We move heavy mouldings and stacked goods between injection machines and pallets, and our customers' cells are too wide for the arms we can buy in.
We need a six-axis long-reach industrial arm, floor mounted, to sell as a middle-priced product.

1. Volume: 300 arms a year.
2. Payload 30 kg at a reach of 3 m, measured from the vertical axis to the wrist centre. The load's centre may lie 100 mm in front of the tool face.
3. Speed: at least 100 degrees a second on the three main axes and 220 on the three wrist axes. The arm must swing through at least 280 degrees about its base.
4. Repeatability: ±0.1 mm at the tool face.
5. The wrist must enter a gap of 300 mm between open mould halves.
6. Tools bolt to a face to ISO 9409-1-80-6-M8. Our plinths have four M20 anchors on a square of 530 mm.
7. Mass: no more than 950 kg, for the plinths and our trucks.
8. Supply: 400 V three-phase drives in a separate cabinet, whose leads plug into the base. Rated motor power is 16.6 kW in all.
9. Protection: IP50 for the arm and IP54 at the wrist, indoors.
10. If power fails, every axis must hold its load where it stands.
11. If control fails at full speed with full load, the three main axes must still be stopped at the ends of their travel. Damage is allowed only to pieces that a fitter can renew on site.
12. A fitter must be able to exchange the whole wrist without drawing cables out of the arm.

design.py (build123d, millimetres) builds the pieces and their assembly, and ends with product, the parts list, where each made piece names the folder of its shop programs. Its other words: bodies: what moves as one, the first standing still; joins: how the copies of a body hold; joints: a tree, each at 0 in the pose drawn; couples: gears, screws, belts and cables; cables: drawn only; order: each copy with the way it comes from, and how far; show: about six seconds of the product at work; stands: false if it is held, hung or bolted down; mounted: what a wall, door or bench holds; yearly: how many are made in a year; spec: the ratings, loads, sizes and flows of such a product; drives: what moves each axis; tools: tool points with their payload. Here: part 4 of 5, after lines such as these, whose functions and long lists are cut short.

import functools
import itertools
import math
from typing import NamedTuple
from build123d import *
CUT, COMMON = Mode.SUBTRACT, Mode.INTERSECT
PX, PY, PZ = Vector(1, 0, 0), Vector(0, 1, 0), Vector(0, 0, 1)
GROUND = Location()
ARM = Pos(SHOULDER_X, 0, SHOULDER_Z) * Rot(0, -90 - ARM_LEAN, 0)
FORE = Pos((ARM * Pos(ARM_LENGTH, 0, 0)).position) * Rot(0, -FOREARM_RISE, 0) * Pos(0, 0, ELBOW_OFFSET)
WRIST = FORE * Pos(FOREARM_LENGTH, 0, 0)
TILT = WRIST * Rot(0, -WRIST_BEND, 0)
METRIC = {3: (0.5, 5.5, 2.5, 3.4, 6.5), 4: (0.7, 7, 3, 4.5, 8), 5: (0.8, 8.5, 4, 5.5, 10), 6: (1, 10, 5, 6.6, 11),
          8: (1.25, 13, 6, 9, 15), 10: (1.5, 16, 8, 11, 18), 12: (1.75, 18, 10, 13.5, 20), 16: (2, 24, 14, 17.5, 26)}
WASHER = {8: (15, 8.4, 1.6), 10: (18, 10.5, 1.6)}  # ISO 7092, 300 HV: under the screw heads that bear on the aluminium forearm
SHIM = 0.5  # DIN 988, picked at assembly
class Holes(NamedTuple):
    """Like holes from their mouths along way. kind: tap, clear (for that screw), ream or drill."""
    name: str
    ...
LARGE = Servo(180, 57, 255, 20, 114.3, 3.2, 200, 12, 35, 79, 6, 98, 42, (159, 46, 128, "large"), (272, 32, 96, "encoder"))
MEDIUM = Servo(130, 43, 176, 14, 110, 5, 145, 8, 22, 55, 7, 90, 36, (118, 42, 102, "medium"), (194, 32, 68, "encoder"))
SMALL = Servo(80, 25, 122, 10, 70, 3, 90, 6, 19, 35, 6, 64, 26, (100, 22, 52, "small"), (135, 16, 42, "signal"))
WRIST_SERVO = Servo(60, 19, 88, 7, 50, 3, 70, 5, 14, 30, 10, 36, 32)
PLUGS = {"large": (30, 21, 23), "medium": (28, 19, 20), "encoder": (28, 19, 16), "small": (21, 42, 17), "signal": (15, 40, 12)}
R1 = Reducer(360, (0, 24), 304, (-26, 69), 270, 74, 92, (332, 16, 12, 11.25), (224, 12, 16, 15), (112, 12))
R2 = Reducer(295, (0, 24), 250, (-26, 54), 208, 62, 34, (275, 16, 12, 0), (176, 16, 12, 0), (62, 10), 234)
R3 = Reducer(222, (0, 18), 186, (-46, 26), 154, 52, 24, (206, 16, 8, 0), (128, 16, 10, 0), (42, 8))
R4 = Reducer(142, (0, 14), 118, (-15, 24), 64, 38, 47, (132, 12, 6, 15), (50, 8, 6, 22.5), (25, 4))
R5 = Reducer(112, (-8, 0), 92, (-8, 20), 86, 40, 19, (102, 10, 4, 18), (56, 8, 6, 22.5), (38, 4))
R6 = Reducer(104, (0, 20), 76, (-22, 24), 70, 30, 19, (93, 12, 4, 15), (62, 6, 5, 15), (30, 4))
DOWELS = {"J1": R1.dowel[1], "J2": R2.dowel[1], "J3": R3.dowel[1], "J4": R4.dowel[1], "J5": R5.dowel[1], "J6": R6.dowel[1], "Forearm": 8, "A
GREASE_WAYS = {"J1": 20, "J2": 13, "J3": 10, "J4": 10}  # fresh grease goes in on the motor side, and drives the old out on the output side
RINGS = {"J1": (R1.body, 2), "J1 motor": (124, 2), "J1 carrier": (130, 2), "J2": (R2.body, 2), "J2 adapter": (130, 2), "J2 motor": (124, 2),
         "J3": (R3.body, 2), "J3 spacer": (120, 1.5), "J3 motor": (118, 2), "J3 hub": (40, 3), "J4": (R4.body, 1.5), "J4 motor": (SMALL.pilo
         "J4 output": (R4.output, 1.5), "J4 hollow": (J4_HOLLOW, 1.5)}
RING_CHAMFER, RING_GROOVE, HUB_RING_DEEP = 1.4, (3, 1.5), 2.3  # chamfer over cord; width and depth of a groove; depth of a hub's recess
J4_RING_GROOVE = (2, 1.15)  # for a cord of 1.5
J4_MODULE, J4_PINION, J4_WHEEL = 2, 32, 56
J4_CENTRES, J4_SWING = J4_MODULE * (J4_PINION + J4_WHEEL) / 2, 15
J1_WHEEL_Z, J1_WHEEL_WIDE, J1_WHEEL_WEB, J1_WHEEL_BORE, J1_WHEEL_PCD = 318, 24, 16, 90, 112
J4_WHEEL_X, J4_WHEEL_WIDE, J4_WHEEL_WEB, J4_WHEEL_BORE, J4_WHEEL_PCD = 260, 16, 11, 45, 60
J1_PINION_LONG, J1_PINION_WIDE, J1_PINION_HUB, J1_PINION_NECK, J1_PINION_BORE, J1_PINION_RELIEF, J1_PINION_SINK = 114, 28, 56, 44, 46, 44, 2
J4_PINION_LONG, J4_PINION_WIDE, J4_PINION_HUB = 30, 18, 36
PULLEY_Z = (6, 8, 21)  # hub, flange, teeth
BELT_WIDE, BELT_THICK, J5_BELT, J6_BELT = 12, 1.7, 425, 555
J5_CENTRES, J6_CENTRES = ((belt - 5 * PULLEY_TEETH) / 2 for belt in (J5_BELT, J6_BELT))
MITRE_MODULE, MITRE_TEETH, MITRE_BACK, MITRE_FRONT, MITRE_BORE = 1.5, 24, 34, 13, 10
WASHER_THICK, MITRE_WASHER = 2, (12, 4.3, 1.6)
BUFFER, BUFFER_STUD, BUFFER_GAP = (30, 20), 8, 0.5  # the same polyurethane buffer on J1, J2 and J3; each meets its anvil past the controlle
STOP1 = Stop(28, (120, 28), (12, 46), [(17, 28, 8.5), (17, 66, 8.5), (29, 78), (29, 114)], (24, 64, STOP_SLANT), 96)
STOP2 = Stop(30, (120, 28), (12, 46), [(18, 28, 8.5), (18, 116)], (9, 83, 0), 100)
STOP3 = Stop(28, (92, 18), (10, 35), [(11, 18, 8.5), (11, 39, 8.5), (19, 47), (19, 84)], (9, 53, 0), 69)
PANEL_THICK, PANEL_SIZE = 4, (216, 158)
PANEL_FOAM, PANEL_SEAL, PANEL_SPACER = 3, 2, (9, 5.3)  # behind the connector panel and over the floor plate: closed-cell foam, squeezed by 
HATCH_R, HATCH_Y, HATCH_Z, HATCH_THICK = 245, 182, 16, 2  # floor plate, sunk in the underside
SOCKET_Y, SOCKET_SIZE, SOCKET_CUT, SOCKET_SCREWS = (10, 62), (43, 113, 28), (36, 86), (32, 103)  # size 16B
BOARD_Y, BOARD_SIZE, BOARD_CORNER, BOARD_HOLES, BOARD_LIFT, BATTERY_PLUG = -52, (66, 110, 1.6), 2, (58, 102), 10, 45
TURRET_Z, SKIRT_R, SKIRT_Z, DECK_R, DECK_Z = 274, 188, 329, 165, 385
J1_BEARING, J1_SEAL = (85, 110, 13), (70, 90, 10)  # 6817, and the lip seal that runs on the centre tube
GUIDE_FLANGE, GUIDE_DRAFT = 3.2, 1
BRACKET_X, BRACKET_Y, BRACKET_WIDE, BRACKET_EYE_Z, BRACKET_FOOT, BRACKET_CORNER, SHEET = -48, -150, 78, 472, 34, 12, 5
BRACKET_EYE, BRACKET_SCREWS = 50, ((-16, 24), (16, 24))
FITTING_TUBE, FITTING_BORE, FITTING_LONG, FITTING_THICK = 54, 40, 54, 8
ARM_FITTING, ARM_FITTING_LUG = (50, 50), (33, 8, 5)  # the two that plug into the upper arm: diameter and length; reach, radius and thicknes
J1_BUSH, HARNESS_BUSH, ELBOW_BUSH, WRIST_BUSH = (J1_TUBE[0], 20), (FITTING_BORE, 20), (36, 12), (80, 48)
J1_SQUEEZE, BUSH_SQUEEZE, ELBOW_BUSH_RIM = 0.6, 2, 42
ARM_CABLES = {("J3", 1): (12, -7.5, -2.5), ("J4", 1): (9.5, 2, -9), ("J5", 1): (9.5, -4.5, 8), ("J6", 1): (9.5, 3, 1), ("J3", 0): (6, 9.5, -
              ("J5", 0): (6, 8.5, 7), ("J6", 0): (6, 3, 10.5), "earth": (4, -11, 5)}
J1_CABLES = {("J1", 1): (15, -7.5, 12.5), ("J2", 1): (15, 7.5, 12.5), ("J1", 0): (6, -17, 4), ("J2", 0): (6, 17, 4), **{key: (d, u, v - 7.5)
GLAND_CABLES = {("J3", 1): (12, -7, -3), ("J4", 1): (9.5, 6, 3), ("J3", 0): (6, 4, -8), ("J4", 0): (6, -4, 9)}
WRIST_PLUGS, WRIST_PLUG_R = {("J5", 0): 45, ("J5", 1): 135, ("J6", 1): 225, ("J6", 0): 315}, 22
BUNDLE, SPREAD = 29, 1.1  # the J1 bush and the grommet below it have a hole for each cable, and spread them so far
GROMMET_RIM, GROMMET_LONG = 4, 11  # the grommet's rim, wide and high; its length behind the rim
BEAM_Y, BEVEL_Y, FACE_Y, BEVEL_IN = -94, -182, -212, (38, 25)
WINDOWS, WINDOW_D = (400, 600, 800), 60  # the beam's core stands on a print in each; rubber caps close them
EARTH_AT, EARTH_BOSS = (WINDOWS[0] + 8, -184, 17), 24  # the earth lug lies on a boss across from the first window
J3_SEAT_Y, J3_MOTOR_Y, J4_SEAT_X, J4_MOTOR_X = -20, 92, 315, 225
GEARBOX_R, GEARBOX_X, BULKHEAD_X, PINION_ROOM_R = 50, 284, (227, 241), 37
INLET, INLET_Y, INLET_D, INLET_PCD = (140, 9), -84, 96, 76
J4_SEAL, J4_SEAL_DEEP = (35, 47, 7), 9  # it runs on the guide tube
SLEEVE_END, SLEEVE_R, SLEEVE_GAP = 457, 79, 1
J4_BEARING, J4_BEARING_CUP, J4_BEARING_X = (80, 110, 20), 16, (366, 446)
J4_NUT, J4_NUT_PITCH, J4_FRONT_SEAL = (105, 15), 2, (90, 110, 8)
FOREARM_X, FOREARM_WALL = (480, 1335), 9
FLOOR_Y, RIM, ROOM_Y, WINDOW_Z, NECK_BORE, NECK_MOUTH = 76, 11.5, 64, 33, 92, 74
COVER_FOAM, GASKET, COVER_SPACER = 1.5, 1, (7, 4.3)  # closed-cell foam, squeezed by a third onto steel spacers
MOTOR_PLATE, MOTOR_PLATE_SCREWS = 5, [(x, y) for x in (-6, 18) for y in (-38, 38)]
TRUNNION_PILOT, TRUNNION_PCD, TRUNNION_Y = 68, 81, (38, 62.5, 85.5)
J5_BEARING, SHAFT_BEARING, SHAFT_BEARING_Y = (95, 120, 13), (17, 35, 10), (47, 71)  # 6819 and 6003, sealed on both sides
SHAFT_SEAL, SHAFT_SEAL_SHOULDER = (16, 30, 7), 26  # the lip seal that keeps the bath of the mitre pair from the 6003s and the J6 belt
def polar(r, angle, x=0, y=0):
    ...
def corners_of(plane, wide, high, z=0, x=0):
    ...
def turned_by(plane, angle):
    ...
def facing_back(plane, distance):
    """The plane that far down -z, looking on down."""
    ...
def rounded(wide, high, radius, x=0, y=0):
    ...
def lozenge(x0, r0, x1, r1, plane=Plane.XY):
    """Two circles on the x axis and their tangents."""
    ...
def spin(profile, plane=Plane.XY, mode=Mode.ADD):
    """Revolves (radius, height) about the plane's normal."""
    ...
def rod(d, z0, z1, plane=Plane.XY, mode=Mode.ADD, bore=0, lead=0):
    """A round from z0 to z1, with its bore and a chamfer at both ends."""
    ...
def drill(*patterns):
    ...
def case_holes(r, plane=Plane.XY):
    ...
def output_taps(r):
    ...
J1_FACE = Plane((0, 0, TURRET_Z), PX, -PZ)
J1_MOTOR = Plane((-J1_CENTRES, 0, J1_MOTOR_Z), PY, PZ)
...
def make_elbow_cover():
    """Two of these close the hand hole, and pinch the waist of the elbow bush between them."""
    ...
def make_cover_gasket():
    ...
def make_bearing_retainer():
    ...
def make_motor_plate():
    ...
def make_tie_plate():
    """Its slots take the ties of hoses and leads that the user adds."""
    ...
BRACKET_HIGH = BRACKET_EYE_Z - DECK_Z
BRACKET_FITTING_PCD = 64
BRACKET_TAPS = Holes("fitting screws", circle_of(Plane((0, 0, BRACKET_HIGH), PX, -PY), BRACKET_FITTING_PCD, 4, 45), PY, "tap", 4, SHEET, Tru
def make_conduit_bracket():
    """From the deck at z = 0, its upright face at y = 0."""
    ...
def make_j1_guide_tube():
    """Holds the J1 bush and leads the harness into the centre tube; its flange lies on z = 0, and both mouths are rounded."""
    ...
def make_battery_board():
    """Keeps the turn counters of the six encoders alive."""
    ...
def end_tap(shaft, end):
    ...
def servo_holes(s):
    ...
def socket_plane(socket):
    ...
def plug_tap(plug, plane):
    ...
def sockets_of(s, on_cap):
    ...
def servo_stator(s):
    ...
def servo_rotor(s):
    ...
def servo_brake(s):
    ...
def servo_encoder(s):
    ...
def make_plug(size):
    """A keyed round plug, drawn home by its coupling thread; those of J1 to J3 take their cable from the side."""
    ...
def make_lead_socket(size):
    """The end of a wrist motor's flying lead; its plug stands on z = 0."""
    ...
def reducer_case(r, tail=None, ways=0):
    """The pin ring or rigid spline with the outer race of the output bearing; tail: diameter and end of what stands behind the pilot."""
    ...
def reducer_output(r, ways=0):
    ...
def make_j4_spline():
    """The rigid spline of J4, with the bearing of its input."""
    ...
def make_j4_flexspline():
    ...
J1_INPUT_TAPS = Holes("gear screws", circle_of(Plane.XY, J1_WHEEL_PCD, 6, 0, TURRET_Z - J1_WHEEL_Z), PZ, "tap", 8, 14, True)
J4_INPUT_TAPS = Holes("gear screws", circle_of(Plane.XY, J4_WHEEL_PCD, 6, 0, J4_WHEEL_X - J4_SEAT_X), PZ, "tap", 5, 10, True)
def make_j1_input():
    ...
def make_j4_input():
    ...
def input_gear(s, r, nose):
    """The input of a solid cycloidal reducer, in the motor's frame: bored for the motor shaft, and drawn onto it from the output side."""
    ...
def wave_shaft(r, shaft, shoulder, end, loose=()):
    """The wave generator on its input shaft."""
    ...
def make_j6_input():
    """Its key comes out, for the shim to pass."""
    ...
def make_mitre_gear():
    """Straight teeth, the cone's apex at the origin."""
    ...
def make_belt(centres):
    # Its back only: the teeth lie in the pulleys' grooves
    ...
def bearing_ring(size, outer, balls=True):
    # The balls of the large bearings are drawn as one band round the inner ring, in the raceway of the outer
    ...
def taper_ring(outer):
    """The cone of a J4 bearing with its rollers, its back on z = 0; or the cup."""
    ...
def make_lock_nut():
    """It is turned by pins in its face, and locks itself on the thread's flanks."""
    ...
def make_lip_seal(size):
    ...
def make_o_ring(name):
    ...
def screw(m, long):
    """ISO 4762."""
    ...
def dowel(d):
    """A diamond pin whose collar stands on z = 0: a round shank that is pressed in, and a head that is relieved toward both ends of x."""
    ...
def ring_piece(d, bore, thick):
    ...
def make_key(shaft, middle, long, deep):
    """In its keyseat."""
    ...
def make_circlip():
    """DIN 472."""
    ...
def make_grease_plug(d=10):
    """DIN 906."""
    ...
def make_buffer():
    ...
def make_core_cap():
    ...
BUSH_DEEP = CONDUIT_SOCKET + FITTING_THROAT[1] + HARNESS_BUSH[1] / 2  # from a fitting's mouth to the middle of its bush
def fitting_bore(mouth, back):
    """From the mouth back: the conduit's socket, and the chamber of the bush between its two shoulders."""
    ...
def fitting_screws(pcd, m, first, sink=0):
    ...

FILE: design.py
TURRET_FITTING_SCREWS, ELBOW_FITTING_SCREWS = fitting_screws(BRACKET_FITTING_PCD, 4, 45), fitting_screws(INLET_PCD, 5, 0, 4)
ARM_FITTING_SCREW = Holes("screw", [Vector(ARM_FITTING_LUG[0], 0, 0)], -PZ, "clear", 6, ARM_FITTING_LUG[2], True)


def conduit_fitting(flange, screws, collar=0):
    # The fittings are drawn closed, without their seams and clips
    with BuildPart() as fitting:
        r, thick, boss = FITTING_TUBE / 2, FITTING_THICK, math.hypot(screws.spots[0].X, screws.spots[0].Y) - METRIC[screws.size][4] / 2 - 0.5
        spigot = [(BRACKET_EYE / 2 - 0.7, -collar), (BRACKET_EYE / 2 - 0.2, 0.5 - collar), (BRACKET_EYE / 2 - 0.2, 0)] if collar else []
        spin([*spigot, (flange / 2, 0), (flange / 2, thick, 2), (boss, thick), (r - 2, thick + boss - r + 2), (r - 2, 26), (r, 26, 1), (r, FITTING_LONG, 2), *fitting_bore(FITTING_LONG, -collar)])
        drill(screws)
    return fitting.part


def make_arm_fitting():
    """Its mouth lies on z = 0. The bore in the arm guides it, and a screw through its lug holds it."""
    (d, long), (reach, radius, thick) = ARM_FITTING, ARM_FITTING_LUG
    r = (d - 0.3) / 2
    with BuildPart() as fitting:
        extrude(lozenge(0, radius, reach, radius), thick, -PZ)
        rod(2 * r - 2, -thick, 0, mode=CUT)
        spin([(r - 1, -long), (r, 1 - long), (r, 0), *fitting_bore(0, -long)])
        drill(ARM_FITTING_SCREW)
    return fitting.part


def make_grommet():
    """Squeezed in the eye of its bracket, it grips each cable below J1."""
    r, rim = (BRACKET_EYE + BUSH_SQUEEZE) / 2, BRACKET_EYE / 2 + GROMMET_RIM
    with BuildPart() as grommet:
        spin([(0, -GROMMET_LONG), (r - 1.5, -GROMMET_LONG), (r, 3 - GROMMET_LONG), (r, 0), (rim, 0), (rim, GROMMET_RIM, 2), (0, GROMMET_RIM)])
        for d, u, v in J1_CABLES.values():
            rod(d, -GROMMET_LONG, GROMMET_RIM, Plane((SPREAD * u, -SPREAD * v, 0)), CUT)
    return grommet.part


def make_bush(size, holes, squeeze=BUSH_SQUEEZE):
    """holes: diameter and place of each."""
    hole, long = size
    with BuildPart() as bush:
        rod(hole + squeeze, -long / 2, long / 2, lead=1.5)
        for d, x, y in holes:
            rod(d, -long, long, Plane((x, y, 0)), CUT)
    return bush.part


def make_elbow_bush():
    """A rim stands on each side of the cover."""
    with BuildPart() as bush:
        add(make_bush(ELBOW_BUSH, GLAND_CABLES.values()))
        for side in (-1, 1):
            rod(ELBOW_BUSH_RIM, side * PANEL_THICK / 2, side * ELBOW_BUSH[1] / 2, bore=ELBOW_BUSH[0] - 2, lead=0.5)
    return bush.part


# The wrist's leads part just outside the forearm, so that the wrist comes off as a unit. The bush holds the loom's four plugs there
COUPLING_X, COUPLING_SIZES = FOREARM_X[1] + 2, ("signal", "small")
COUPLING_PLACES = {key: polar(WRIST_PLUG_R, angle) for key, angle in WRIST_PLUGS.items()}


def make_wrist_bush():
    """Each way grips a cable, and then the shell of its plug, which stands on the step between them."""
    middle = WRIST_BUSH_X + WRIST_BUSH[1] / 2
    with BuildPart() as bush:
        add(Pos(0, 0, middle) * make_bush(WRIST_BUSH, [(ARM_CABLES[key][0], *place) for key, place in COUPLING_PLACES.items()]))
        for (_, row), place in COUPLING_PLACES.items():
            d, high, _ = PLUGS[COUPLING_SIZES[row]]
            rod(d - 0.4, COUPLING_X - high, COUPLING_X, Plane((*place, 0)), CUT)
    return bush.part


def make_base_connector():
    """A bulkhead housing with its insert; the insert's terminals point to +z."""
    wide, long, high = SOCKET_SIZE
    with BuildPart() as housing:
        extrude(rounded(wide, long, 4), 4, -PZ)
        extrude(rounded(wide - 2, SOCKET_CUT[1] + 6, 5), high, -PZ)
        extrude(Plane.XY.offset(-high) * rounded(wide - 9, SOCKET_CUT[1] - 2, 3), 12, PZ, mode=CUT)
        extrude(rounded(SOCKET_CUT[0] - 2, SOCKET_CUT[1] - 8, 3), 16, PZ)
        drill(Holes("screws", corners_of(Plane.XY, *SOCKET_SCREWS, z=-4), PZ, "clear", 4, 4, True))
    return housing.part


def make_earth_lug():
    with BuildPart() as lug:
        extrude(lozenge(0, 6.5, 22, 3), 1.5, PZ)
        rod(6.4, 0, 1.5, mode=CUT)
    return lug.part


# ================================================================ places of the copies
# ISO 4762 cap screws, 12.9, zinc flake: thread, length, count. All but the earth screws go in with medium thread locker, which seals their threads too.
# The root and wrist screws are drawn up to 30 and 18 kN only, which puts under 190 MPa on the aluminium beneath their washers.
# The washers of the end screws and mitre screws span a bore: these are drawn up to 3 and 1.5 kN only, with 3 and 1.2 N m
SCREWS = {
    "Panel screw": (5, 16, 6), "Connector screw": (4, 8, 8), "Board screw": (3, 8, 4), "Earth screw": (6, 12, 2), "Floor screw": (5, 12, 8), "Stop screw": (12, 50, 4),
    "J1 carrier bolt": (16, 70, 12), "J1 case screw": (12, 45, 16), "J1 gear screw": (8, 30, 6), "J1 tube screw": (4, 10, 2), "J1 motor screw": (12, 40, 4),
    "J1 pinion screw": (12, 70, 1), "Bracket screw": (6, 16, 4), "Turret fitting screw": (4, 12, 4), "Tie plate screw": (5, 12, 2), "J2 case screw": (12, 40, 16),
    "J2 adapter screw": (12, 90, 4), "J2 motor screw": (12, 40, 4), "J2 input screw": (12, 120, 1), "J2 output bolt": (12, 50, 16), "J3 output bolt": (10, 55, 16), "J3 case screw": (8, 30, 16),
    "J3 motor screw": (8, 65, 4), "J3 input screw": (8, 100, 1), "Elbow fitting screw": (5, 12, 4), "J4 motor screw": (6, 16, 4), "J4 gear screw": (5, 20, 6),
    "J4 case screw": (6, 55, 12), "J4 output screw": (6, 45, 8), "Elbow cover screw": (5, 12, 4), "Root screw": (10, 40, 6), "Wrist screw": (8, 35, 6),
    "Cover screw": (4, 12, 12), "Motor plate screw": (4, 16, 8), "Wrist motor screw": (5, 12, 8), "End screw": (5, 12, 5), "J5 case screw": (4, 16, 10),
    "J5 output screw": (6, 20, 8), "Trunnion screw": (5, 30, 6), "Retainer screw": (4, 10, 4), "Mitre screw": (4, 10, 2), "J6 plate screw": (6, 16, 4),
    "J6 case screw": (4, 30, 12), "J6 output screw": (5, 16, 6), "J3 stop screw": (10, 35, 2), "Arm fitting screw": (6, 16, 2),
}


def cap(name):
    return screw(*SCREWS[name][:2])


def at(frame, plane):
    return frame * Location(plane)


def heads(frame, holes, lift=0):
    """Where screws bear: at the holes' mouths or counterbores, or lifted by what they clamp."""
    return [frame * Location(Plane(p + holes.way * (holes.sink - lift), z_dir=-holes.way)) for p in holes.spots]


def pins(frame, holes, pilot=Plane.XY):
    """Each stands in its hole with its lands square to the line to the pilot."""
    return [frame * Location(Plane(p + holes.way * holes.sink, holes.way.cross(p - pilot.origin).cross(holes.way), -holes.way)) for p in holes.spots]


J1_ROTOR = turned_by(J1_MOTOR, -90)
J4_ROTOR = Plane(J4_MOTOR.origin, (0, *polar(-1, J4_SWING)), J4_MOTOR.z_dir)
J4_INPUT = turned_by(J4_FACE, J4_SWING + 180 / J4_WHEEL)
MOTORS = {"J1": (GROUND, J1_MOTOR, J1_ROTOR, LARGE), "J2": (GROUND, J2_MOTOR, J2_MOTOR, LARGE), "J3": (FORE, J3_MOTOR, J3_MOTOR, MEDIUM),
          "J4": (FORE, J4_MOTOR, J4_ROTOR, SMALL), "J5": (WRIST, J5_MOTOR, J5_MOTOR, WRIST_SERVO), "J6": (WRIST, J6_MOTOR, J6_MOTOR, WRIST_SERVO)}
CASE = {j: at(frame, plane) for j, (frame, plane, _, _) in MOTORS.items()}
ROTOR = {j: at(frame, rotor) for j, (frame, _, rotor, _) in MOTORS.items()}
SHAFT = at(TILT, ALONG_Y)
PULLEY_Y = FLOOR_Y + WRIST_SERVO.shoulder
PULLEYS = [at(WRIST, facing_back(plane, WRIST_SERVO.shoulder)) for plane in (J5_MOTOR, J5_FACE, J6_MOTOR)] + [SHAFT * Pos(0, 0, PULLEY_Y)]
J1_PINION_AT = at(GROUND, facing_back(J1_ROTOR, LARGE.shaft_long - J1_PINION_BORE))
J4_PINION_AT = at(FORE, facing_back(J4_ROTOR, SMALL.shoulder))
J1_WHEEL_AT = at(GROUND, facing_back(J1_FACE, J1_WHEEL_Z - TURRET_Z))
J4_WHEEL_AT = at(FORE, facing_back(J4_INPUT, J4_SEAT_X - J4_WHEEL_X))
WASHERS = [p * Pos(0, 0, PULLEY_Z[2]) for p in PULLEYS] + [J4_PINION_AT * Pos(0, 0, J4_PINION_LONG)]
J6_INPUT = turned_by(J6_FACE, 180 / MITRE_TEETH)
MITRES = [SHAFT, at(TILT, Plane((0, 0, 0), J6_INPUT.x_dir, PX))]
MITRE_ENDS = [m * Location(facing_back(Plane.XY, -MITRE_FRONT)) for m in MITRES]
J2_NOSE, J3_NOSE = 98, 84  # from the motor shaft's end to the head of its end screw
SLEEVE = at(FORE, ALONG_X)
STOPS = [(stop, at(frame, floor)) for stop, frame, floor in zip((STOP1, STOP2, STOP3), (GROUND, ARM, ARM), STOP_FLOORS)]
BRACKET = Pos(BRACKET_X, BRACKET_Y, DECK_Z)
GROMMET = at(Location(BASE_BRACKET), Plane((0, 0, BRACKET_HIGH), PX, -PY))
BOARD = at(GROUND, PANEL) * Pos(BOARD_Y, 0, BOARD_LIFT + PANEL_THICK)
SOCKETS = [at(GROUND, PANEL) * Pos(y, 0, 0) for y in SOCKET_Y]
EARTH_LUGS = [Location(Plane(BASE_EARTH.spots[0], -PX, -PZ)), at(ARM, Plane(EARTH_AT, -PX, PY))]
MOUTHS = [at(GROUND, BRACKET_FACE.offset(FITTING_LONG)), *[at(ARM, mouth) for mouth in ARM_MOUTHS], at(FORE, INLET_FACE.offset(FITTING_LONG))]  # of the four conduit fittings
COUPLINGS = {key: at(FORE, Plane((COUPLING_X, *place), PY, -PX)) for key, place in COUPLING_PLACES.items()}
GLAND = at(FORE, HAND_FACE.offset(PANEL_THICK / 2))
ELBOW_COVERS = [at(FORE, turned_by(HAND_FACE, angle)) for angle in (0, 180)]
BUFFERS = [heads(place, taps)[0] for stop, place in STOPS for taps in buffer_taps(stop)]
HUB_PLUGS = [at(ARM, facing_back(ALONG_Y, -PLUG2_Y)), at(ARM, facing_back(ARM_TIP, -PLUG3_Y))]
J4_BEARINGS = [SLEEVE * Pos(0, 0, J4_BEARING_X[0]), at(FORE, facing_back(ALONG_X, -J4_BEARING_X[1]))]
BELT_Y = PULLEY_Y + PULLEY_Z[1] + 0.5


def plug_at(joint, row):
    """row 0: encoder; row 1: power and brake."""
    s = MOTORS[joint][3]
    return COUPLINGS[joint, row] if s is WRIST_SERVO else CASE[joint] * Location(socket_plane((s.signal, s.power)[row]))


def plugs(*joints, rows=(1, 0)):
    return [plug_at(joint, row) for joint in joints for row in rows]


def o_ring(name, frame, plane, deep=0):
    """Behind the plane: round a pilot, or in a groove so deep."""
    return at(frame, plane.offset(-(deep or RINGS[name][1]) / 2)) * make_o_ring(name)


if __name__ == "__main__":
    large, wrist = ([part(s) for part in (servo_stator, servo_rotor, servo_brake, servo_encoder)] for s in (LARGE, WRIST_SERVO))
    plug = {size: make_plug(size) for size in PLUGS}
    cover, gasket, pulley, washer, plate = make_wrist_cover(), make_cover_gasket(), make_pulley(), make_end_washer(), make_motor_plate()
    mitre, buffer, socket, grease, bracket = make_mitre_gear(), make_buffer(), make_base_connector(), make_grease_plug(), make_conduit_bracket()
    shaft_rings, standoff = [bearing_ring(SHAFT_BEARING, outer, False) for outer in (0, 1)], ring_piece(4.2, 3, BOARD_LIFT + PANEL_THICK)
    cone, cup, core_cap, harness_bush, big_plug = taper_ring(False), taper_ring(True), make_core_cap(), make_bush(HARNESS_BUSH, [(BUNDLE, 0, 0)]), make_grease_plug(16)
    lead_sockets, mitre_key = [make_lead_socket(size) for size in COUPLING_SIZES], make_key(*SHAFT_KEYS[0])
    arm_fitting, elbow_cover = make_arm_fitting(), make_elbow_cover()
    assembly = Compound(children=[
        make_base(),  # Base-1
        at(GROUND, PANEL) * make_connector_panel(),  # Connector panel-1
        at(GROUND, PANEL.offset(PANEL_THICK + (PANEL_SEAL - PANEL_FOAM) / 2)) * make_panel_gasket(),  # Panel gasket-1
        *[at(GROUND, PANEL) * Pos(x, y, PANEL_THICK) * ring_piece(*PANEL_SPACER, PANEL_SEAL) for x, y in PANEL_SCREWS],  # Panel spacer
        Pos(0, 0, HATCH_Z - PANEL_SEAL - HATCH_THICK) * make_floor_plate(),  # Floor plate-1
        Pos(0, 0, HATCH_Z - (PANEL_SEAL + PANEL_FOAM) / 2) * make_floor_gasket(),  # Floor gasket-1
        *[Pos(x, y, HATCH_Z - PANEL_SEAL) * ring_piece(*PANEL_SPACER, PANEL_SEAL) for x, y in HATCH_SCREWS],  # Floor spacer
        *[p * cap("Floor screw") for p in heads(GROUND, BASE_HATCH_TAPS, HATCH_THICK + PANEL_SEAL)],  # Floor screw
        *[p * cap("Panel screw") for p in heads(GROUND, BASE_PANEL_TAPS, PANEL_THICK + PANEL_SEAL)],  # Panel screw
        SOCKETS[0] * socket,  # Encoder connector-1
        SOCKETS[1] * socket,  # Power connector-1
        *[p * cap("Connector screw") for p in heads(at(GROUND, PANEL), PANEL_SOCKET_TAPS, 4)],  # Connector screw
        *[at(GROUND, PANEL) * Pos(p) * standoff for p in PANEL_STANDOFFS.spots],  # Standoff
        BOARD * make_battery_board(),  # Battery board-1
        *[BOARD * Pos(p) * cap("Board screw") for p in corners_of(Plane.XY, *BOARD_HOLES, BOARD_SIZE[2])],  # Board screw
        *[p * make_earth_lug() for p in EARTH_LUGS],  # Earth lug
        *[p * Pos(0, 0, 1.5) * cap("Earth screw") for p in EARTH_LUGS],  # Earth screw
        STOPS[0][1] * make_stop_block(),  # Stop block-1
        STOPS[1][1] * make_j2_stop_block(),  # J2 stop block-1
        STOPS[2][1] * make_j3_stop_block(),  # J3 stop block-1
        *[p * cap("Stop screw") for stop, place in STOPS[:2] for p in heads(place, stop_screws(stop))],  # Stop screw
        *[p * cap("J3 stop screw") for p in heads(STOPS[2][1], stop_screws(STOP3))],  # J3 stop screw
        *[p * buffer for p in BUFFERS],  # Stop buffer
        make_j1_centre_tube(),  # J1 centre tube-1
        o_ring("J1 carrier", GROUND, Plane.XY.offset(J1_SEAT_Z), RING_GROOVE[1]),  # J1 carrier O-ring-1
        *[p * big_plug for p in heads(GROUND, BASE_DRAIN) + heads(TILT, TILT_PORTS[0])],  # Large grease plug
        *[p * dowel(DOWELS["J1"]) for p in pins(GROUND, BASE_DOWEL)],  # J1 dowel
        *[p * cap("J1 carrier bolt") for p in heads(GROUND, BASE_BOLTS)],  # J1 carrier bolt
        at(GROUND, J1_FACE) * reducer_output(R1, GREASE_WAYS["J1"]),  # J1 reducer output-1
        at(GROUND, J1_FACE) * reducer_case(R1, ways=GREASE_WAYS["J1"]),  # J1 reducer case-1
        at(GROUND, J1_FACE) * make_j1_input(),  # J1 reducer input-1
        o_ring("J1", GROUND, J1_FACE),  # J1 O-ring-1
        *[p * cap("J1 case screw") for p in heads(at(GROUND, J1_FACE), case_holes(R1))],  # J1 case screw
        J1_WHEEL_AT * make_j1_centre_gear(),  # J1 centre gear-1
        *[p * cap("J1 gear screw") for p in heads(J1_WHEEL_AT, J1_WHEEL_HOLES)],  # J1 gear screw
        Pos(0, 0, J1_BEARING_Z) * bearing_ring(J1_BEARING, False),  # J1 gear bearing inner-1
        Pos(0, 0, J1_BEARING_Z) * bearing_ring(J1_BEARING, True),  # J1 gear bearing outer-1
        Pos(0, 0, J1_SEAL_Z) * make_lip_seal(J1_SEAL),  # J1 lip seal-1
        make_turret(),  # Turret-1
        Pos(0, 0, DECK_Z) * make_j1_guide_tube(),  # J1 guide tube-1
        *[p * cap("J1 tube screw") for p in heads(GROUND, TURRET_TUBE_TAPS, GUIDE_FLANGE)],  # J1 tube screw
        Pos(0, 0, DECK_Z - J1_BUSH[1] / 2) * make_bush(J1_BUSH, [(d, SPREAD * u, SPREAD * v) for d, u, v in J1_CABLES.values()], J1_SQUEEZE),  # J1 bush-1
        o_ring("J1 motor", GROUND, J1_MOTOR, RING_GROOVE[1]),  # J1 motor O-ring-1
        CASE["J1"] * large[0],  # J1 motor stator-1
        ROTOR["J1"] * large[1],  # J1 motor rotor-1
        CASE["J1"] * large[2],  # J1 motor brake-1
        CASE["J1"] * large[3],  # J1 motor encoder-1
        *[p * cap("J1 motor screw") for p in heads(CASE["J1"], servo_holes(LARGE))],  # J1 motor screw
        J1_PINION_AT * make_j1_pinion(),  # J1 pinion-1
        J1_PINION_AT * Pos(0, 0, J1_PINION_LONG - J1_PINION_SINK) * cap("J1 pinion screw"),  # J1 pinion screw-1
        *[p * bracket for p in (Location(BASE_BRACKET), BRACKET)],  # Conduit bracket
        *[p * cap("Bracket screw") for taps in (BASE_BRACKET_TAPS, TURRET_BRACKET_TAPS) for p in heads(GROUND, taps, SHEET)],  # Bracket screw
        GROMMET * make_grommet(),  # Harness grommet-1
        at(GROUND, BRACKET_FACE) * conduit_fitting(BRACKET_WIDE - 2, TURRET_FITTING_SCREWS, SHEET + 2),  # Turret fitting-1
        *[p * cap("Turret fitting screw") for p in heads(BRACKET, BRACKET_TAPS, FITTING_THICK)],  # Turret fitting screw
        at(GROUND, TIE_FACE) * make_tie_plate(),  # Tie plate-1

        *[p * cap("Tie plate screw") for p in heads(GROUND, TURRET_TIE_TAPS, SHEET)],  # Tie plate screw
        heads(GROUND, TURRET_PORT)[0] * grease,  # Turret grease plug-1
        *[p * grease for p in heads(CASE["J2"], J2_ADAPTER_PORT) + heads(CASE["J3"], J3_SPACER_PORT)],  # Adapter grease plug
        *[p * Pos(0, 0, -BUSH_DEEP) * harness_bush for p in MOUTHS],  # Harness bush
        at(GROUND, J2_FACE) * reducer_case(R2, (168, -47), GREASE_WAYS["J2"]),  # J2 reducer case-1
        at(ARM, J2_HUB) * reducer_output(R2, GREASE_WAYS["J2"]),  # J2 reducer output-1
        ROTOR["J2"] * input_gear(LARGE, R2, J2_NOSE),  # J2 reducer input-1
        o_ring("J2", GROUND, J2_FACE),  # J2 O-ring-1
        o_ring("J2 adapter", GROUND, J2_MOTOR.offset(-J2_ADAPTER_LONG)),  # J2 adapter O-ring-1
        o_ring("J2 motor", GROUND, J2_MOTOR, RING_GROOVE[1]),  # J2 motor O-ring-1
        o_ring("J2 hub", ARM, J2_HUB.offset(R2.output_z + HUB_RING_DEEP), HUB_RING_DEEP),  # J2 hub O-ring-1
        *[p * cap("J2 case screw") for p in heads(at(GROUND, J2_FACE), case_holes(R2))],  # J2 case screw
        CASE["J2"] * make_j2_motor_adapter(),  # J2 motor adapter-1
        *[p * dowel(DOWELS["Adapter"]) for p in pins(GROUND, TURRET_ADAPTER_DOWEL, SHOULDER)],  # Adapter dowel
        *[p * cap("J2 adapter screw") for p in heads(CASE["J2"], J2_ADAPTER_SCREWS)],  # J2 adapter screw
        CASE["J2"] * large[0],  # J2 motor stator-1
        ROTOR["J2"] * large[1],  # J2 motor rotor-1
        CASE["J2"] * large[2],  # J2 motor brake-1
        CASE["J2"] * large[3],  # J2 motor encoder-1
        *[p * cap("J2 motor screw") for p in heads(CASE["J2"], servo_holes(LARGE))],  # J2 motor screw
        ROTOR["J2"] * Location(facing_back(Plane.XY, LARGE.shaft_long + J2_NOSE)) * cap("J2 input screw"),  # J2 input screw-1
        *[p * plug["large"] for p in plugs("J1", "J2", rows=[1])],  # Large plug
        *[p * plug["encoder"] for p in plugs("J1", "J2", "J3", rows=[0])],  # Encoder plug
        ARM * make_upper_arm(),  # Upper arm-1
        *[at(ARM, Plane((x, BEAM_Y, 0), PX, PY)) * core_cap for x in WINDOWS],  # Core cap
        *[p * arm_fitting for p in MOUTHS[1:3]],  # Arm fitting
        *[heads(p, ARM_FITTING_SCREW)[0] * cap("Arm fitting screw") for p in MOUTHS[1:3]],  # Arm fitting screw
        *[p * dowel(DOWELS["J2"]) for p in pins(ARM, ARM_DOWELS[0])],  # J2 dowel
        *[p * cap("J2 output bolt") for p in heads(ARM, ARM_J2_BOLTS)],  # J2 output bolt
        HUB_PLUGS[0] * make_j2_hub_plug(),  # J2 hub plug-1
        *[p * dowel(DOWELS["J3"]) for p in pins(ARM, ARM_DOWELS[1], ARM_TIP)],  # J3 dowel
        *[p * cap("J3 output bolt") for p in heads(ARM, ARM_J3_BOLTS)],  # J3 output bolt
        HUB_PLUGS[1] * make_j3_hub_plug(),  # J3 hub plug-1
        *[heads(p, PLUG_PORT)[0] * grease for p in HUB_PLUGS],  # Hub grease plug
        at(ARM, J3_HUB) * reducer_output(R3, GREASE_WAYS["J3"]),  # J3 reducer output-1
        at(FORE, J3_FACE) * reducer_case(R3, ways=GREASE_WAYS["J3"]),  # J3 reducer case-1
        ROTOR["J3"] * input_gear(MEDIUM, R3, J3_NOSE),  # J3 reducer input-1
        o_ring("J3", FORE, J3_FACE),  # J3 O-ring-1
        o_ring("J3 spacer", FORE, J3_MOTOR.offset(-J3_SPACER_LONG)),  # J3 spacer O-ring-1
        o_ring("J3 motor", FORE, J3_MOTOR, RING_GROOVE[1]),  # J3 motor O-ring-1
        o_ring("J3 hub", ARM, J3_HUB.offset(R3.output_z + HUB_RING_DEEP), HUB_RING_DEEP),  # J3 hub O-ring-1
        *[p * cap("J3 case screw") for p in heads(at(FORE, J3_FACE), case_holes(R3))],  # J3 case screw
        FORE * make_elbow(),  # Elbow-1
        CASE["J3"] * make_j3_motor_spacer(),  # J3 motor spacer-1
        CASE["J3"] * servo_stator(MEDIUM),  # J3 motor stator-1
        ROTOR["J3"] * servo_rotor(MEDIUM),  # J3 motor rotor-1
        CASE["J3"] * servo_brake(MEDIUM),  # J3 motor brake-1
        CASE["J3"] * servo_encoder(MEDIUM),  # J3 motor encoder-1
        *[p * cap("J3 motor screw") for p in heads(CASE["J3"], servo_holes(MEDIUM))],  # J3 motor screw
        ROTOR["J3"] * Location(facing_back(Plane.XY, MEDIUM.shaft_long + J3_NOSE)) * cap("J3 input screw"),  # J3 input screw-1
        *[p * plug["medium"] for p in plugs("J3", rows=[1])],  # Medium plug
        at(FORE, INLET_FACE) * conduit_fitting(INLET_D, ELBOW_FITTING_SCREWS),  # Elbow fitting-1
        *[p * cap("Elbow fitting screw") for p in heads(at(FORE, INLET_FACE), ELBOW_FITTING_SCREWS)],  # Elbow fitting screw
        *[p * elbow_cover for p in ELBOW_COVERS],  # Elbow cover
        *[p * cap("Elbow cover screw") for p in heads(FORE, ELBOW_COVER_TAPS, PANEL_THICK)],  # Elbow cover screw
        GLAND * make_elbow_bush(),  # Elbow bush-1
        *[p * grease for p in heads(FORE, ELBOW_PORT) + heads(SLEEVE, SLEEVE_PORT)],  # Elbow grease plug
        CASE["J4"] * servo_stator(SMALL),  # J4 motor stator-1
        ROTOR["J4"] * servo_rotor(SMALL),  # J4 motor rotor-1
        CASE["J4"] * servo_brake(SMALL),  # J4 motor brake-1
        CASE["J4"] * servo_encoder(SMALL),  # J4 motor encoder-1
        *[p * cap("J4 motor screw") for p in heads(CASE["J4"], servo_holes(SMALL))],  # J4 motor screw
        J4_PINION_AT * make_j4_pinion(),  # J4 pinion-1
        J4_WHEEL_AT * make_j4_gear(),  # J4 gear-1
        *[p * cap("J4 gear screw") for p in heads(J4_WHEEL_AT, J4_WHEEL_HOLES)],  # J4 gear screw
        at(FORE, facing_back(ALONG_X, J4_SEAL_DEEP - BULKHEAD_X[1] - J4_SEAL[2])) * make_lip_seal(J4_SEAL),  # J4 lip seal-1
        at(FORE, J4_FACE) * make_j4_spline(),  # J4 reducer case-1
        at(FORE, J4_FACE) * make_j4_flexspline(),  # J4 reducer output-1
        at(FORE, J4_INPUT) * make_j4_input(),  # J4 reducer input-1
        *[o_ring("J4", FORE, plane) for plane in (J4_FACE, facing_back(J4_FACE, -R4.flange_z[1]))],  # J4 O-ring
        o_ring("J4 output", FORE, ALONG_X.offset(J4_SHAFT_GROOVE[2]), J4_RING_GROOVE[0]),  # J4 output O-ring-1
        o_ring("J4 hollow", FORE, ALONG_X.offset(J4_SHAFT_RECESS[1]), J4_RING_GROOVE[1]),  # J4 hollow O-ring-1
        o_ring("J4 motor", FORE, J4_MOTOR),  # J4 motor O-ring-1
        SLEEVE * make_j4_sleeve(),  # J4 sleeve-1
        *[p * cap("J4 case screw") for p in heads(SLEEVE, SLEEVE_HOLES)],  # J4 case screw
        *[p * cone for p in J4_BEARINGS],  # J4 bearing inner
        *[p * cup for p in J4_BEARINGS],  # J4 bearing outer
        SLEEVE * Pos(0, 0, J4_BEARING_X[0] - J4_NUT[1]) * make_lock_nut(),  # J4 lock nut-1
        SLEEVE * Pos(0, 0, SLEEVE_END - 1 - J4_FRONT_SEAL[2]) * make_lip_seal(J4_FRONT_SEAL),  # J4 front seal-1
        SLEEVE * make_j4_shaft(),  # J4 shaft-1
        *[p * dowel(DOWELS["J4"]) for p in pins(SLEEVE, J4_SHAFT_DOWEL)],  # J4 dowel
        *[p * cap("J4 output screw") for p in heads(SLEEVE, J4_SHAFT_BOLTS)],  # J4 output screw
        SLEEVE * make_j4_guide_tube(),  # J4 guide tube-1
        FORE * make_forearm(),  # Forearm-1
        SLEEVE * make_wrist_bush(),  # Wrist bush-1
        *[p * dowel(DOWELS["Forearm"]) for holes in FOREARM_DOWELS for p in pins(FORE, holes)],  # Forearm dowel
        *[p * ring_piece(*WASHER[10]) for p in heads(FORE, FOREARM_ROOT_HOLES)],  # Root washer
        *[p * cap("Root screw") for p in heads(FORE, FOREARM_ROOT_HOLES, WASHER[10][2])],  # Root screw
        *[p * ring_piece(*WASHER[8]) for p in heads(FORE, FOREARM_NOSE_HOLES)],  # Wrist washer
        *[p * cap("Wrist screw") for p in heads(FORE, FOREARM_NOSE_HOLES, WASHER[8][2])],  # Wrist screw
        WRIST * make_wrist_fork(),  # Wrist fork-1
        *[at(WRIST, c) * cover for c in COVERS],  # Wrist cover
        *[at(WRIST, c.offset(-(GASKET + COVER_FOAM) / 2)) * gasket for c in COVERS],  # Cover gasket
        *[at(WRIST, c) * Pos(x, y, -GASKET) * ring_piece(*COVER_SPACER, GASKET) for c in COVERS for x, y in COVER_SCREWS],  # Cover spacer
        *[p * cap("Cover screw") for c in COVERS for p in heads(at(WRIST, c), COVER_HOLES)],  # Cover screw
        *[at(WRIST, p) * plate for p in MOTOR_PLATES],  # Motor plate
        *[p * cap("Motor plate screw") for taps in FORK_PLATE_TAPS for p in heads(WRIST, taps, MOTOR_PLATE)],  # Motor plate screw
        *[CASE[j] * wrist[0] for j in ("J5", "J6")],  # Wrist motor stator
        *[ROTOR[j] * wrist[1] for j in ("J5", "J6")],  # Wrist motor rotor
        *[CASE[j] * wrist[2] for j in ("J5", "J6")],  # Wrist motor brake
        *[CASE[j] * wrist[3] for j in ("J5", "J6")],  # Wrist motor encoder
        *[p * cap("Wrist motor screw") for j in ("J5", "J6") for p in heads(CASE[j], servo_holes(WRIST_SERVO))],  # Wrist motor screw
        *[p * plug["small"] for p in plugs("J4", "J5", "J6", rows=[1])],  # Small plug
        *[p * plug["signal"] for p in plugs("J4", "J5", "J6", rows=[0])],  # Signal plug
        *[p * lead_sockets[1] for p in plugs("J5", "J6", rows=[1])],  # Small socket
        *[p * lead_sockets[0] for p in plugs("J5", "J6", rows=[0])],  # Signal socket
        *[p * pulley for p in PULLEYS],  # Pulley
        *[p * washer for p in WASHERS],  # End washer
        *[p * Pos(0, 0, WASHER_THICK) * cap("End screw") for p in WASHERS],  # End screw
        at(WRIST, facing_back(ALONG_Y, BELT_Y)) * make_belt(J5_CENTRES),  # J5 belt-1
        at(WRIST, ALONG_Y.offset(BELT_Y)) * make_belt(J6_CENTRES),  # J6 belt-1
        at(WRIST, J5_FACE) * reducer_case(R5),  # J5 reducer case-1
        at(TILT, J5_FACE) * reducer_output(R5),  # J5 reducer output-1
        at(WRIST, J5_FACE) * wave_shaft(R5, WRIST_SERVO.shaft, -WRIST_SERVO.shoulder, -WRIST_SERVO.shaft_long),  # J5 reducer input-1
        *[p * cap("J5 case screw") for p in heads(at(WRIST, J5_FACE), case_holes(R5))],  # J5 case screw
        TILT * make_tilt_housing(),  # Tilt housing-1
        heads(TILT, TILT_PORTS[1])[0] * grease,  # Wrist grease plug-1
        *[p * dowel(DOWELS["J5"]) for p in pins(TILT, TILT_DOWEL)],  # J5 dowel
        *[p * cap("J5 output screw") for p in heads(TILT, TILT_J5_BOLTS)],  # J5 output screw
        SHAFT * make_trunnion(),  # Trunnion-1
        SHAFT * Pos(0, 0, TRUNNION_Y[0]) * make_lip_seal(SHAFT_SEAL),  # Cross shaft seal-1
        *[p * cap("Trunnion screw") for p in heads(SHAFT, TRUNNION_HOLES)],  # Trunnion screw
        SHAFT * Pos(0, 0, TRUNNION_Y[1]) * bearing_ring(J5_BEARING, False),  # J5 bearing inner-1
        SHAFT * Pos(0, 0, TRUNNION_Y[1]) * bearing_ring(J5_BEARING, True),  # J5 bearing outer-1
        at(WRIST, ALONG_Y.offset(FLOOR_Y)) * make_bearing_retainer(),  # Bearing retainer-1
        *[p * cap("Retainer screw") for p in heads(WRIST, FORK_RETAINER_TAPS, WASHER_THICK)],  # Retainer screw
        SHAFT * make_cross_shaft(),  # Cross shaft-1
        *[SHAFT * Pos(0, 0, y) * shaft_rings[0] for y in SHAFT_BEARING_Y],  # Shaft bearing inner
        *[SHAFT * Pos(0, 0, y) * shaft_rings[1] for y in SHAFT_BEARING_Y],  # Shaft bearing outer
        SHAFT * Pos(0, 0, CLIP_Y - SHIM) * ring_piece(SHAFT_BEARING[1] - 0.1, 25, SHIM),  # Bearing shim-1
        SHAFT * Pos(0, 0, CLIP_Y) * make_circlip(),  # Circlip-1
        *[p * mitre_key for p in MITRES],  # Mitre key
        SHAFT * make_key(*SHAFT_KEYS[1]),  # Pulley key-1
        *[p * mitre for p in MITRES],  # Mitre gear
        *[p * Pos(0, 0, MITRE_BACK) * ring_piece(16, MITRE_BORE + 0.1, SHIM) for p in MITRES],  # Mitre shim
        *[p * ring_piece(*MITRE_WASHER) for p in MITRE_ENDS],  # Mitre washer
        *[p * Pos(0, 0, MITRE_WASHER[2]) * cap("Mitre screw") for p in MITRE_ENDS],  # Mitre screw
        at(TILT, J6_FACE) * make_j6_plate(),  # J6 plate-1
        *[p * cap("J6 plate screw") for p in heads(at(TILT, J6_FACE), J6_PLATE_SCREWS)],  # J6 plate screw
        at(TILT, J6_FACE) * reducer_case(R6, (40, -58)),  # J6 reducer case-1
        at(TILT, J6_FACE) * reducer_output(R6),  # J6 reducer output-1
        at(TILT, J6_INPUT) * make_j6_input(),  # J6 reducer input-1
        *[p * cap("J6 case screw") for p in heads(at(TILT, J6_FACE), case_holes(R6))],  # J6 case screw
        at(TILT, J6_FACE) * make_tool_flange(),  # Tool flange-1
        *[p * dowel(DOWELS["J6"]) for p in pins(at(TILT, J6_FACE), TOOL_DOWEL)],  # J6 dowel
        *[p * cap("J6 output screw") for p in heads(at(TILT, J6_FACE), TOOL_SCREWS)],  # J6 output screw
    ])


# ================================================================ pieces
RED, BLACK = "#e8191c paint", "#1e1f21 paint"
COUNTS = {"Standoff": 4, "Stop buffer": 6, "Large plug": 2, "Encoder plug": 3, "Small plug": 3, "Signal plug": 3, "Small socket": 2, "Signal socket": 2, "Forearm dowel": 2,
          "Wrist cover": 2, "Cover gasket": 2, "Motor plate": 2, "Pulley": 4, "End washer": 5, "Mitre gear": 2, "Mitre washer": 2, "Mitre shim": 2, "Mitre key": 2, "Conduit bracket": 2,
          "Panel spacer": 6, "Floor spacer": len(HATCH_SCREWS), "Cover spacer": 12, "Harness bush": 4, "Earth lug": 2, "Core cap": len(WINDOWS), "Root washer": 6, "Wrist washer": 6,
          "J4 bearing inner": 2, "J4 bearing outer": 2, "J4 O-ring": 2, "Arm fitting": 2, "Elbow cover": 2, **{f"{name} grease plug": 2 for name in ("Adapter", "Elbow", "Hub", "Large")},
          **{name: row[2] for name, row in SCREWS.items()}}
MADE = {
    "Base": ("cast iron", BLACK), "Turret": ("ductile iron", RED), "Upper arm": ("ductile iron", RED), "Elbow": ("ductile iron", RED),
    "Forearm": ("aluminium A356", RED), "Wrist fork": ("aluminium A356", RED), "Tilt housing": ("aluminium A356", RED), "Wrist cover": ("aluminium A356", BLACK),
    "J2 motor adapter": ("cast iron", BLACK), "J3 motor spacer": ("aluminium 6061-T6", "aluminium"), "J4 sleeve": ("steel C45", BLACK),
    "J1 centre gear": ("case-hardening steel 16MnCr5", "steel"), "J4 gear": ("case-hardening steel 16MnCr5", "steel"),
    "J1 pinion": ("case-hardening steel 16MnCr5", "steel"), "J4 pinion": ("case-hardening steel 16MnCr5", "steel"),
    "Pulley": ("aluminium 6061-T6", "grey anodised aluminium"), "Cross shaft": ("alloy steel 42CrMo4", "steel"), "Trunnion": ("steel C45", "steel"),
    "J2 hub plug": ("aluminium 6061-T6", "aluminium"), "J3 hub plug": ("aluminium 6061-T6", "aluminium"),
    "Tool flange": ("steel C45", "blackened steel"), "J6 plate": ("aluminium 6061-T6", BLACK), "Stop block": ("structural steel S355", "blackened steel"),
    "Connector panel": ("mild steel S235", BLACK), "Conduit bracket": ("mild steel S235", BLACK), "Tie plate": ("mild steel S235", BLACK),
    "Motor plate": ("mild steel S235", "zinc steel"), "Bearing retainer": ("mild steel S235", "zinc steel"), "End washer": ("mild steel S235", "zinc steel"),
    "Panel gasket": ("foam", "black foam"), "Floor gasket": ("foam", "black foam"), "Cover gasket": ("foam", "black foam"),
    "J1 guide tube": ("PA6", "black plastic"), "J4 guide tube": ("steel C45", "steel"), "Battery board": ("FR4", "green"),
    "J4 shaft": ("steel C45", BLACK), "Floor plate": ("mild steel S235", BLACK), "J1 centre tube": ("steel C45", "steel"), "Elbow cover": ("mild steel S235", BLACK),
    "J2 stop block": ("structural steel S355", "blackened steel"), "J3 stop block": ("structural steel S355", "blackened steel"),
}


def threads(*patterns):
    return [{"male": False, "d": h.size, "pitch": h.pitch, "from": tuple(p), "to": tuple(p + h.way * h.depth)} for h in patterns if h.kind == "tap" for p in h.spots]


def stud(d, pitch, z0, z1):
    return [{"male": True, "d": d, "pitch": pitch, "from": (0, 0, z0), "to": (0, 0, z1)}]


def bought(name, material, finish, grams, tapped=()):
    return {"bought": name, "material": material, "finish": finish, "grams": grams, **({"threads": tapped} if tapped else {})}


def servo_pieces(title, name, s, grams):
    sockets = lambda on_cap: threads(*[plug_tap(socket[3], socket_plane(socket)) for socket in sockets_of(s, on_cap)])
    return {f"{title} stator": bought(name, "steel", BLACK, grams[0], sockets(False)), f"{title} rotor": bought(name, "steel", "steel", grams[1], threads(end_tap(s.shaft, -s.shaft_long))),
            f"{title} brake": bought(name, "steel", "steel", grams[2]), f"{title} encoder": bought(name, "aluminium", BLACK, grams[3], sockets(True))}


def reducer_pieces(joint, name, r, finish, grams, *input_taps):
    return {f"{joint} reducer case": bought(name, "steel", finish, grams[0]), f"{joint} reducer output": bought(name, "steel", finish, grams[1], threads(output_taps(r))),
            f"{joint} reducer input": bought(name, "steel", "steel", grams[2], threads(*input_taps))}


def bearing_pieces(title, name, grams):
    return {f"{title} {ring}": bought(name, "bearing steel", "steel", share) for ring, share in zip(("inner", "outer"), grams)}


SERVO = "AC servo motor, %d frame, 400 V %s, %s N m, %d rpm at most, with thermal protector, 24 V holding brake of %s N m and absolute encoder"
SEALED_SERVO = SERVO + ", sealed against oil at its shaft"  # the shafts of J1 to J4 stand in grease
PIECES = {
    **{name: {"folder": name.lower().replace(" ", "_"), "material": material, "finish": finish} for name, (material, finish) in MADE.items()},
    **{name: {"bought": f"ISO4762 M{m}x{long}", "finish": "blackened steel" if name in ("Stop screw", "J3 stop screw") else "zinc steel"} for name, (m, long, _) in SCREWS.items()},
    **{f"{name} dowel": bought(f"diamond locating pin {d} x {2 * d + 1} with collar, hardened and ground, shank p6, head e8", "steel", "steel", round(d**3 / 85, 1)) for name, d in DOWELS.items()},
    **{f"{name} O-ring": {"bought": f"ORING {bore}x{cord}"} for name, (bore, cord) in RINGS.items()},
    **servo_pieces("J1 motor", SEALED_SERVO % (180, "5.5 kW at 1500 rpm, 17 A", 35, 3000, 72), LARGE, (14000, 7500, 2000, 500)),
    **servo_pieces("J2 motor", SEALED_SERVO % (180, "5.5 kW at 1500 rpm, 17 A", 35, 3000, 72), LARGE, (14000, 7500, 2000, 500)),
    **servo_pieces("J3 motor", SEALED_SERVO % (130, "3.8 kW", 15, 3000, 20), MEDIUM, (8100, 3100, 1000, 300)),
    **servo_pieces("J4 motor", SEALED_SERVO % (80, "1 kW", 3.2, 5000, 3.2), SMALL, (2200, 850, 300, 150)),
    **servo_pieces("Wrist motor", SERVO % (60, "400 W", 1.27, 6000, 1.5) + ", on flying leads", WRIST_SERVO, (1100, 380, 115, 60)),
    **reducer_pieces("J1", "hollow cycloidal reducer, 1960 N m, 34.86:1, with sealed main bearings", R1, "steel", (22000, 30000, 3300), J1_INPUT_TAPS),
    **reducer_pieces("J2", "cycloidal reducer, 3720 N m, 145:1, with sealed main bearings and input gear", R2, "blackened steel", (18000, 17000, 1000)),
    **reducer_pieces("J3", "cycloidal reducer, 1600 N m, 145:1, with sealed main bearings and input gear", R3, "blackened steel", (8200, 9000, 500)),
    **reducer_pieces("J4", "hollow strain wave reducer, size 32, 50:1, without output bearing", R4, "steel", (1700, 330, 800), J4_INPUT_TAPS),
    **reducer_pieces("J5", "sealed strain wave reducer, size 25, 100:1, with crossed roller bearing", R5, "steel", (850, 1200, 115), end_tap(WRIST_SERVO.shaft, -WRIST_SERVO.shaft_long)),
    **reducer_pieces("J6", "sealed strain wave reducer, size 20, 80:1, with crossed roller bearing", R6, "steel", (1200, 700, 200), end_tap(MITRE_BORE, MITRE_FRONT + 1 - J6_FACE.origin.X)),
    **bearing_pieces("J1 gear bearing", "deep groove ball bearing 6817, 85 x 110 x 13", (90, 180)),
    **bearing_pieces("J4 bearing", "taper roller bearing 32916, 80 x 110 x 20", (380, 170)),
    "J4 lock nut": bought(f"precision lock nut M{J4_BEARING[0]} x {J4_NUT_PITCH}", "steel", "blackened steel", 400,
                          [{"male": False, "d": J4_BEARING[0], "pitch": J4_NUT_PITCH, "from": (0, 0, 0), "to": (0, 0, J4_NUT[1])}]),
    **bearing_pieces("J5 bearing", "deep groove ball bearing 6819-2RS, 95 x 120 x 13", (100, 200)),
    "Shaft bearing inner": {"bought": "BEARING 6003"}, "Shaft bearing outer": {"bought": "BEARING 6003"},
    "Standoff": {"bought": f"STANDOFF M3x{BOARD_LIFT + PANEL_THICK}"},
    "J1 lip seal": bought("shaft seal %d x %d x %d" % J1_SEAL, "rubber FKM", "black rubber", 30),
    "J4 lip seal": bought("shaft seal %d x %d x %d" % J4_SEAL, "rubber FKM", "black rubber", 9),
    "J4 front seal": bought("shaft seal %d x %d x %d" % J4_FRONT_SEAL, "rubber FKM", "black rubber", 35),
    "Cross shaft seal": bought("shaft seal %d x %d x %d" % SHAFT_SEAL, "rubber FKM", "black rubber", 4),
    "J5 belt": bought(f"toothed belt HTD {J5_BELT}-5M-{BELT_WIDE}", "rubber CR", "black rubber", 20),
    "J6 belt": bought(f"toothed belt HTD {J6_BELT}-5M-{BELT_WIDE}", "rubber CR", "black rubber", 26),
    "Mitre gear": bought(f"mitre gear, module {MITRE_MODULE}, {MITRE_TEETH} teeth, case-hardened", "steel", "steel", 85),
    "Mitre washer": bought("heavy washer DIN 7349 M4", "steel", "zinc steel", 1),
    "Mitre shim": bought("shim ring DIN 988 10 x 16, 0.3 to 0.7 thick", "steel", "steel", 0.5),
    "Bearing shim": bought("shim ring DIN 988 25 x 35, 0.3 to 0.7 thick", "steel", "steel", 2),
    "Root washer": bought("washer ISO 7092 M10, 300 HV", "steel", "zinc steel", 2), "Wrist washer": bought("washer ISO 7092 M8, 300 HV", "steel", "zinc steel", 1.5),
    "Mitre key": bought("parallel key DIN 6885 A 3 x 3 x 12", "steel", "steel", 1),
    "Pulley key": bought("parallel key DIN 6885 A 5 x 5 x 14", "steel", "steel", 3),
    "Circlip": {**bought("retaining ring DIN 472 35 x 1.5", "spring steel", "blackened steel", 4), "flexible": True},
    "Stop buffer": bought("polyurethane buffer %d x %d, 95 Shore A, with M8 stud" % BUFFER, "TPU", "black rubber", 25, stud(8, 1.25, 0, -BUFFER_STUD)),
    **{f"{link} grease plug": bought("screw plug DIN 906 M10 x 1", "steel", "zinc steel", 4, stud(10, 1, 1, -7)) for link in ("Turret", "Adapter", "Elbow", "Hub", "Wrist")},

    "Large grease plug": bought("screw plug DIN 906 M16 x 1.5", "steel", "zinc steel", 11, stud(16, 1.5, 1, -7)),
    **{f"{size.title()} plug": bought(f"keyed round motor plug, M{PLUGS[size][2]} coupling, {poles}", "aluminium", BLACK, grams, stud(PLUGS[size][2], 1, 0, -3.5))
       for size, poles, grams in (("large", "630 V, 30 A, 5 + earth, for a 15 cable", 45), ("medium", "630 V, 20 A, 5 + earth, for a 12 cable", 35),
                                  ("encoder", "30 V, 8 poles, for a 6 cable", 30), ("small", "630 V, 5 + earth", 40), ("signal", "30 V, 8 poles", 20))},
    **{f"{size.title()} socket": bought(f"keyed round cable socket, M{PLUGS[size][2]} coupling, {poles}", "aluminium", BLACK, grams, threads(plug_tap(size, Plane.XY)))
       for size, poles, grams in (("small", "630 V, 5 + earth", 35), ("signal", "30 V, 8 poles", 18))},
    "Core cap": bought(f"blanking cap for a cast hole of {WINDOW_D}", "rubber NBR", "black rubber", 25),
    **{f"{name} fitting": bought(f"two-part fitting for corrugated conduit NW36, with locking clip and seat for a cable bush, {kind}", "PA6", "black plastic", grams)
       for name, kind, grams in (("Turret", "small flange", 80), ("Elbow", "large flange", 100), ("Arm", f"to plug into a {ARM_FITTING[0]} hole", 35))},
    "Harness grommet": bought(f"split cable grommet for a {BRACKET_EYE} hole, {len(J1_CABLES)} ways", "rubber NBR", "black rubber", 26),
    **{f"{name} bush": bought("split cable bush for a %g hole, %g long, " % size + bore, "rubber NBR", "black rubber", grams)
       for name, size, bore, grams in (("J1", J1_BUSH, f"{len(J1_CABLES)} ways", 30), ("Harness", HARNESS_BUSH, f"bore {BUNDLE}", 18), ("Elbow", ELBOW_BUSH, "4 ways, two rims", 16),
                                       ("Wrist", WRIST_BUSH, "4 stepped ways", 260))},
    **{f"{name} spacer": bought("spacer %g x %g x %g" % (*PANEL_SPACER, PANEL_SEAL), "steel", "zinc steel", 0.6) for name in ("Panel", "Floor")},
    "Cover spacer": bought("spacer %g x %g x %g" % (*COVER_SPACER, GASKET), "steel", "zinc steel", 0.2),
    "Power connector": bought("heavy-duty connector size 16B, modular, 400 V, 9 x 40 A and 24 x 10 A, with earth bar", "aluminium", "grey paint", 330),
    "Encoder connector": bought("heavy-duty connector size 16B, 40 x 10 A", "aluminium", "grey paint", 300),
    "Earth lug": bought("serrated ring cable lug M6, 2.5 to 6 mm2", "copper", "tin", 3),
}


def copies(*names):
    return [f"{name}-{k + 1}" for name in names for k in range(COUNTS.get(name, 1))]


def motor(joint, *parts):
    title, number = (f"{joint} motor", 1) if joint < "J5" else ("Wrist motor", int(joint[1]) - 4)
    return [f"{title} {part}-{number}" for part in parts or ("stator", "rotor", "brake", "encoder")]


def housing(joint):
    return motor(joint, "stator", "brake", "encoder")


def reducer(joint):
    return copies(*[f"{joint} reducer {part}" for part in ("case", "output", "input")])


def half(name, which):
    """The near (0) or the far (1) half of the copies."""
    count = COUNTS[name] // 2
    return copies(name)[which * count:(which + 1) * count]


def spot(frame, *place):
    return tuple((frame * Pos(*place)).position)


def way(frame, direction):
    return tuple((Location((0, 0, 0), frame.orientation) * Pos(direction)).position)


# ================================================================ motion
BODIES = {
    "base": copies("Base"),
    "turret": copies("Turret", "J1 reducer case", "J1 O-ring", "J1 case screw", "J1 gear bearing outer", "J1 lip seal", "J1 guide tube", "J1 tube screw", "J1 motor screw",
                     "Turret fitting", "Turret fitting screw", "Tie plate", "Tie plate screw", "Turret grease plug", "J2 reducer case",
                     "J2 O-ring", "J2 case screw", "J2 motor adapter", "Adapter dowel", "J2 adapter screw", "J2 motor screw", "Large plug", "J1 bush", "J1 motor O-ring", "J2 adapter O-ring", "J2 motor O-ring")
    + ["Adapter grease plug-1", "Harness bush-1", "Encoder plug-1", "Encoder plug-2"] + half("Conduit bracket", 1) + half("Bracket screw", 1) + housing("J1") + housing("J2"),
    "J1 input": copies("J1 reducer input", "J1 centre gear", "J1 gear screw", "J1 gear bearing inner"),
    "J1 rotor": motor("J1", "rotor") + copies("J1 pinion", "J1 pinion screw"),
    "J2 rotor": motor("J2", "rotor") + copies("J2 reducer input", "J2 input screw"),
    "upper arm": copies("Upper arm", "J2 reducer output", "J2 dowel", "J2 output bolt", "J2 hub plug", "J3 reducer output", "J3 dowel", "J3 output bolt", "J3 hub plug",
                        "J2 hub O-ring", "J3 hub O-ring", "Hub grease plug", "Core cap", "J2 stop block", "J3 stop block", "J3 stop screw", "Arm fitting", "Arm fitting screw")
    + half("Stop screw", 1) + copies("Stop buffer")[2:] + ["Harness bush-2", "Harness bush-3", "Earth lug-2", "Earth screw-2"],
    "elbow": copies("Elbow", "J3 reducer case", "J3 O-ring", "J3 case screw", "J3 motor spacer", "J3 motor screw", "Medium plug", "Elbow fitting", "Elbow fitting screw",
                    "Elbow grease plug", "J4 motor screw", "J4 lip seal", "J4 reducer case", "J4 O-ring", "J4 case screw", "J4 sleeve", "J4 bearing outer", "J4 front seal",
                    "J3 spacer O-ring", "J3 motor O-ring", "J4 motor O-ring", "Elbow cover", "Elbow cover screw", "Elbow bush")
    + ["Harness bush-4", "Adapter grease plug-2", "Encoder plug-3", "Small plug-1", "Signal plug-1"] + housing("J3") + housing("J4"),
    "J3 rotor": motor("J3", "rotor") + copies("J3 reducer input", "J3 input screw"),
    "J4 input": copies("J4 reducer input", "J4 gear", "J4 gear screw"),
    "J4 rotor": motor("J4", "rotor") + ["J4 pinion-1", "End washer-5", "End screw-5"],
    "forearm": copies("Forearm", "J4 reducer output", "J4 shaft", "J4 bearing inner", "J4 dowel", "J4 output screw", "J4 guide tube", "J4 lock nut", "J4 output O-ring", "J4 hollow O-ring",
                      "Forearm dowel", "Root screw", "Wrist screw",
                      "Wrist bush", "Wrist fork", "Wrist cover", "Cover gasket", "Cover spacer", "Cover screw", "Motor plate", "Motor plate screw", "Wrist motor screw", "J5 belt", "J6 belt", "J5 reducer case",
                      "J5 case screw", "J5 bearing outer", "Bearing retainer", "Retainer screw", "Root washer", "Wrist washer", "Small socket", "Signal socket")
    + housing("J5") + housing("J6") + copies("Small plug")[1:] + copies("Signal plug")[1:],
    "J5 rotor": motor("J5", "rotor") + ["Pulley-1", "End washer-1", "End screw-1"],
    "J5 input": ["J5 reducer input-1", "Pulley-2", "End washer-2", "End screw-2"],
    "J6 rotor": motor("J6", "rotor") + ["Pulley-3", "End washer-3", "End screw-3"],
    "tilt": copies("Tilt housing", "J5 reducer output", "J5 dowel", "J5 output screw", "Trunnion", "Trunnion screw", "J5 bearing inner", "Circlip", "J6 plate", "J6 plate screw",
                   "J6 reducer case", "J6 case screw", "Bearing shim", "Cross shaft seal", "Wrist grease plug") + ["Large grease plug-2", "Shaft bearing outer-1", "Shaft bearing outer-2"],
    "cross shaft": copies("Cross shaft", "Pulley key") + ["Shaft bearing inner-1", "Shaft bearing inner-2", "Pulley-4", "End washer-4", "End screw-4", "Mitre shim-1", "Mitre key-1", "Mitre gear-1", "Mitre washer-1", "Mitre screw-1"],
    "J6 input": ["J6 reducer input-1", "Mitre shim-2", "Mitre key-2", "Mitre gear-2", "Mitre washer-2", "Mitre screw-2"],
    "flange": copies("Tool flange", "J6 reducer output", "J6 dowel", "J6 output screw"),
}
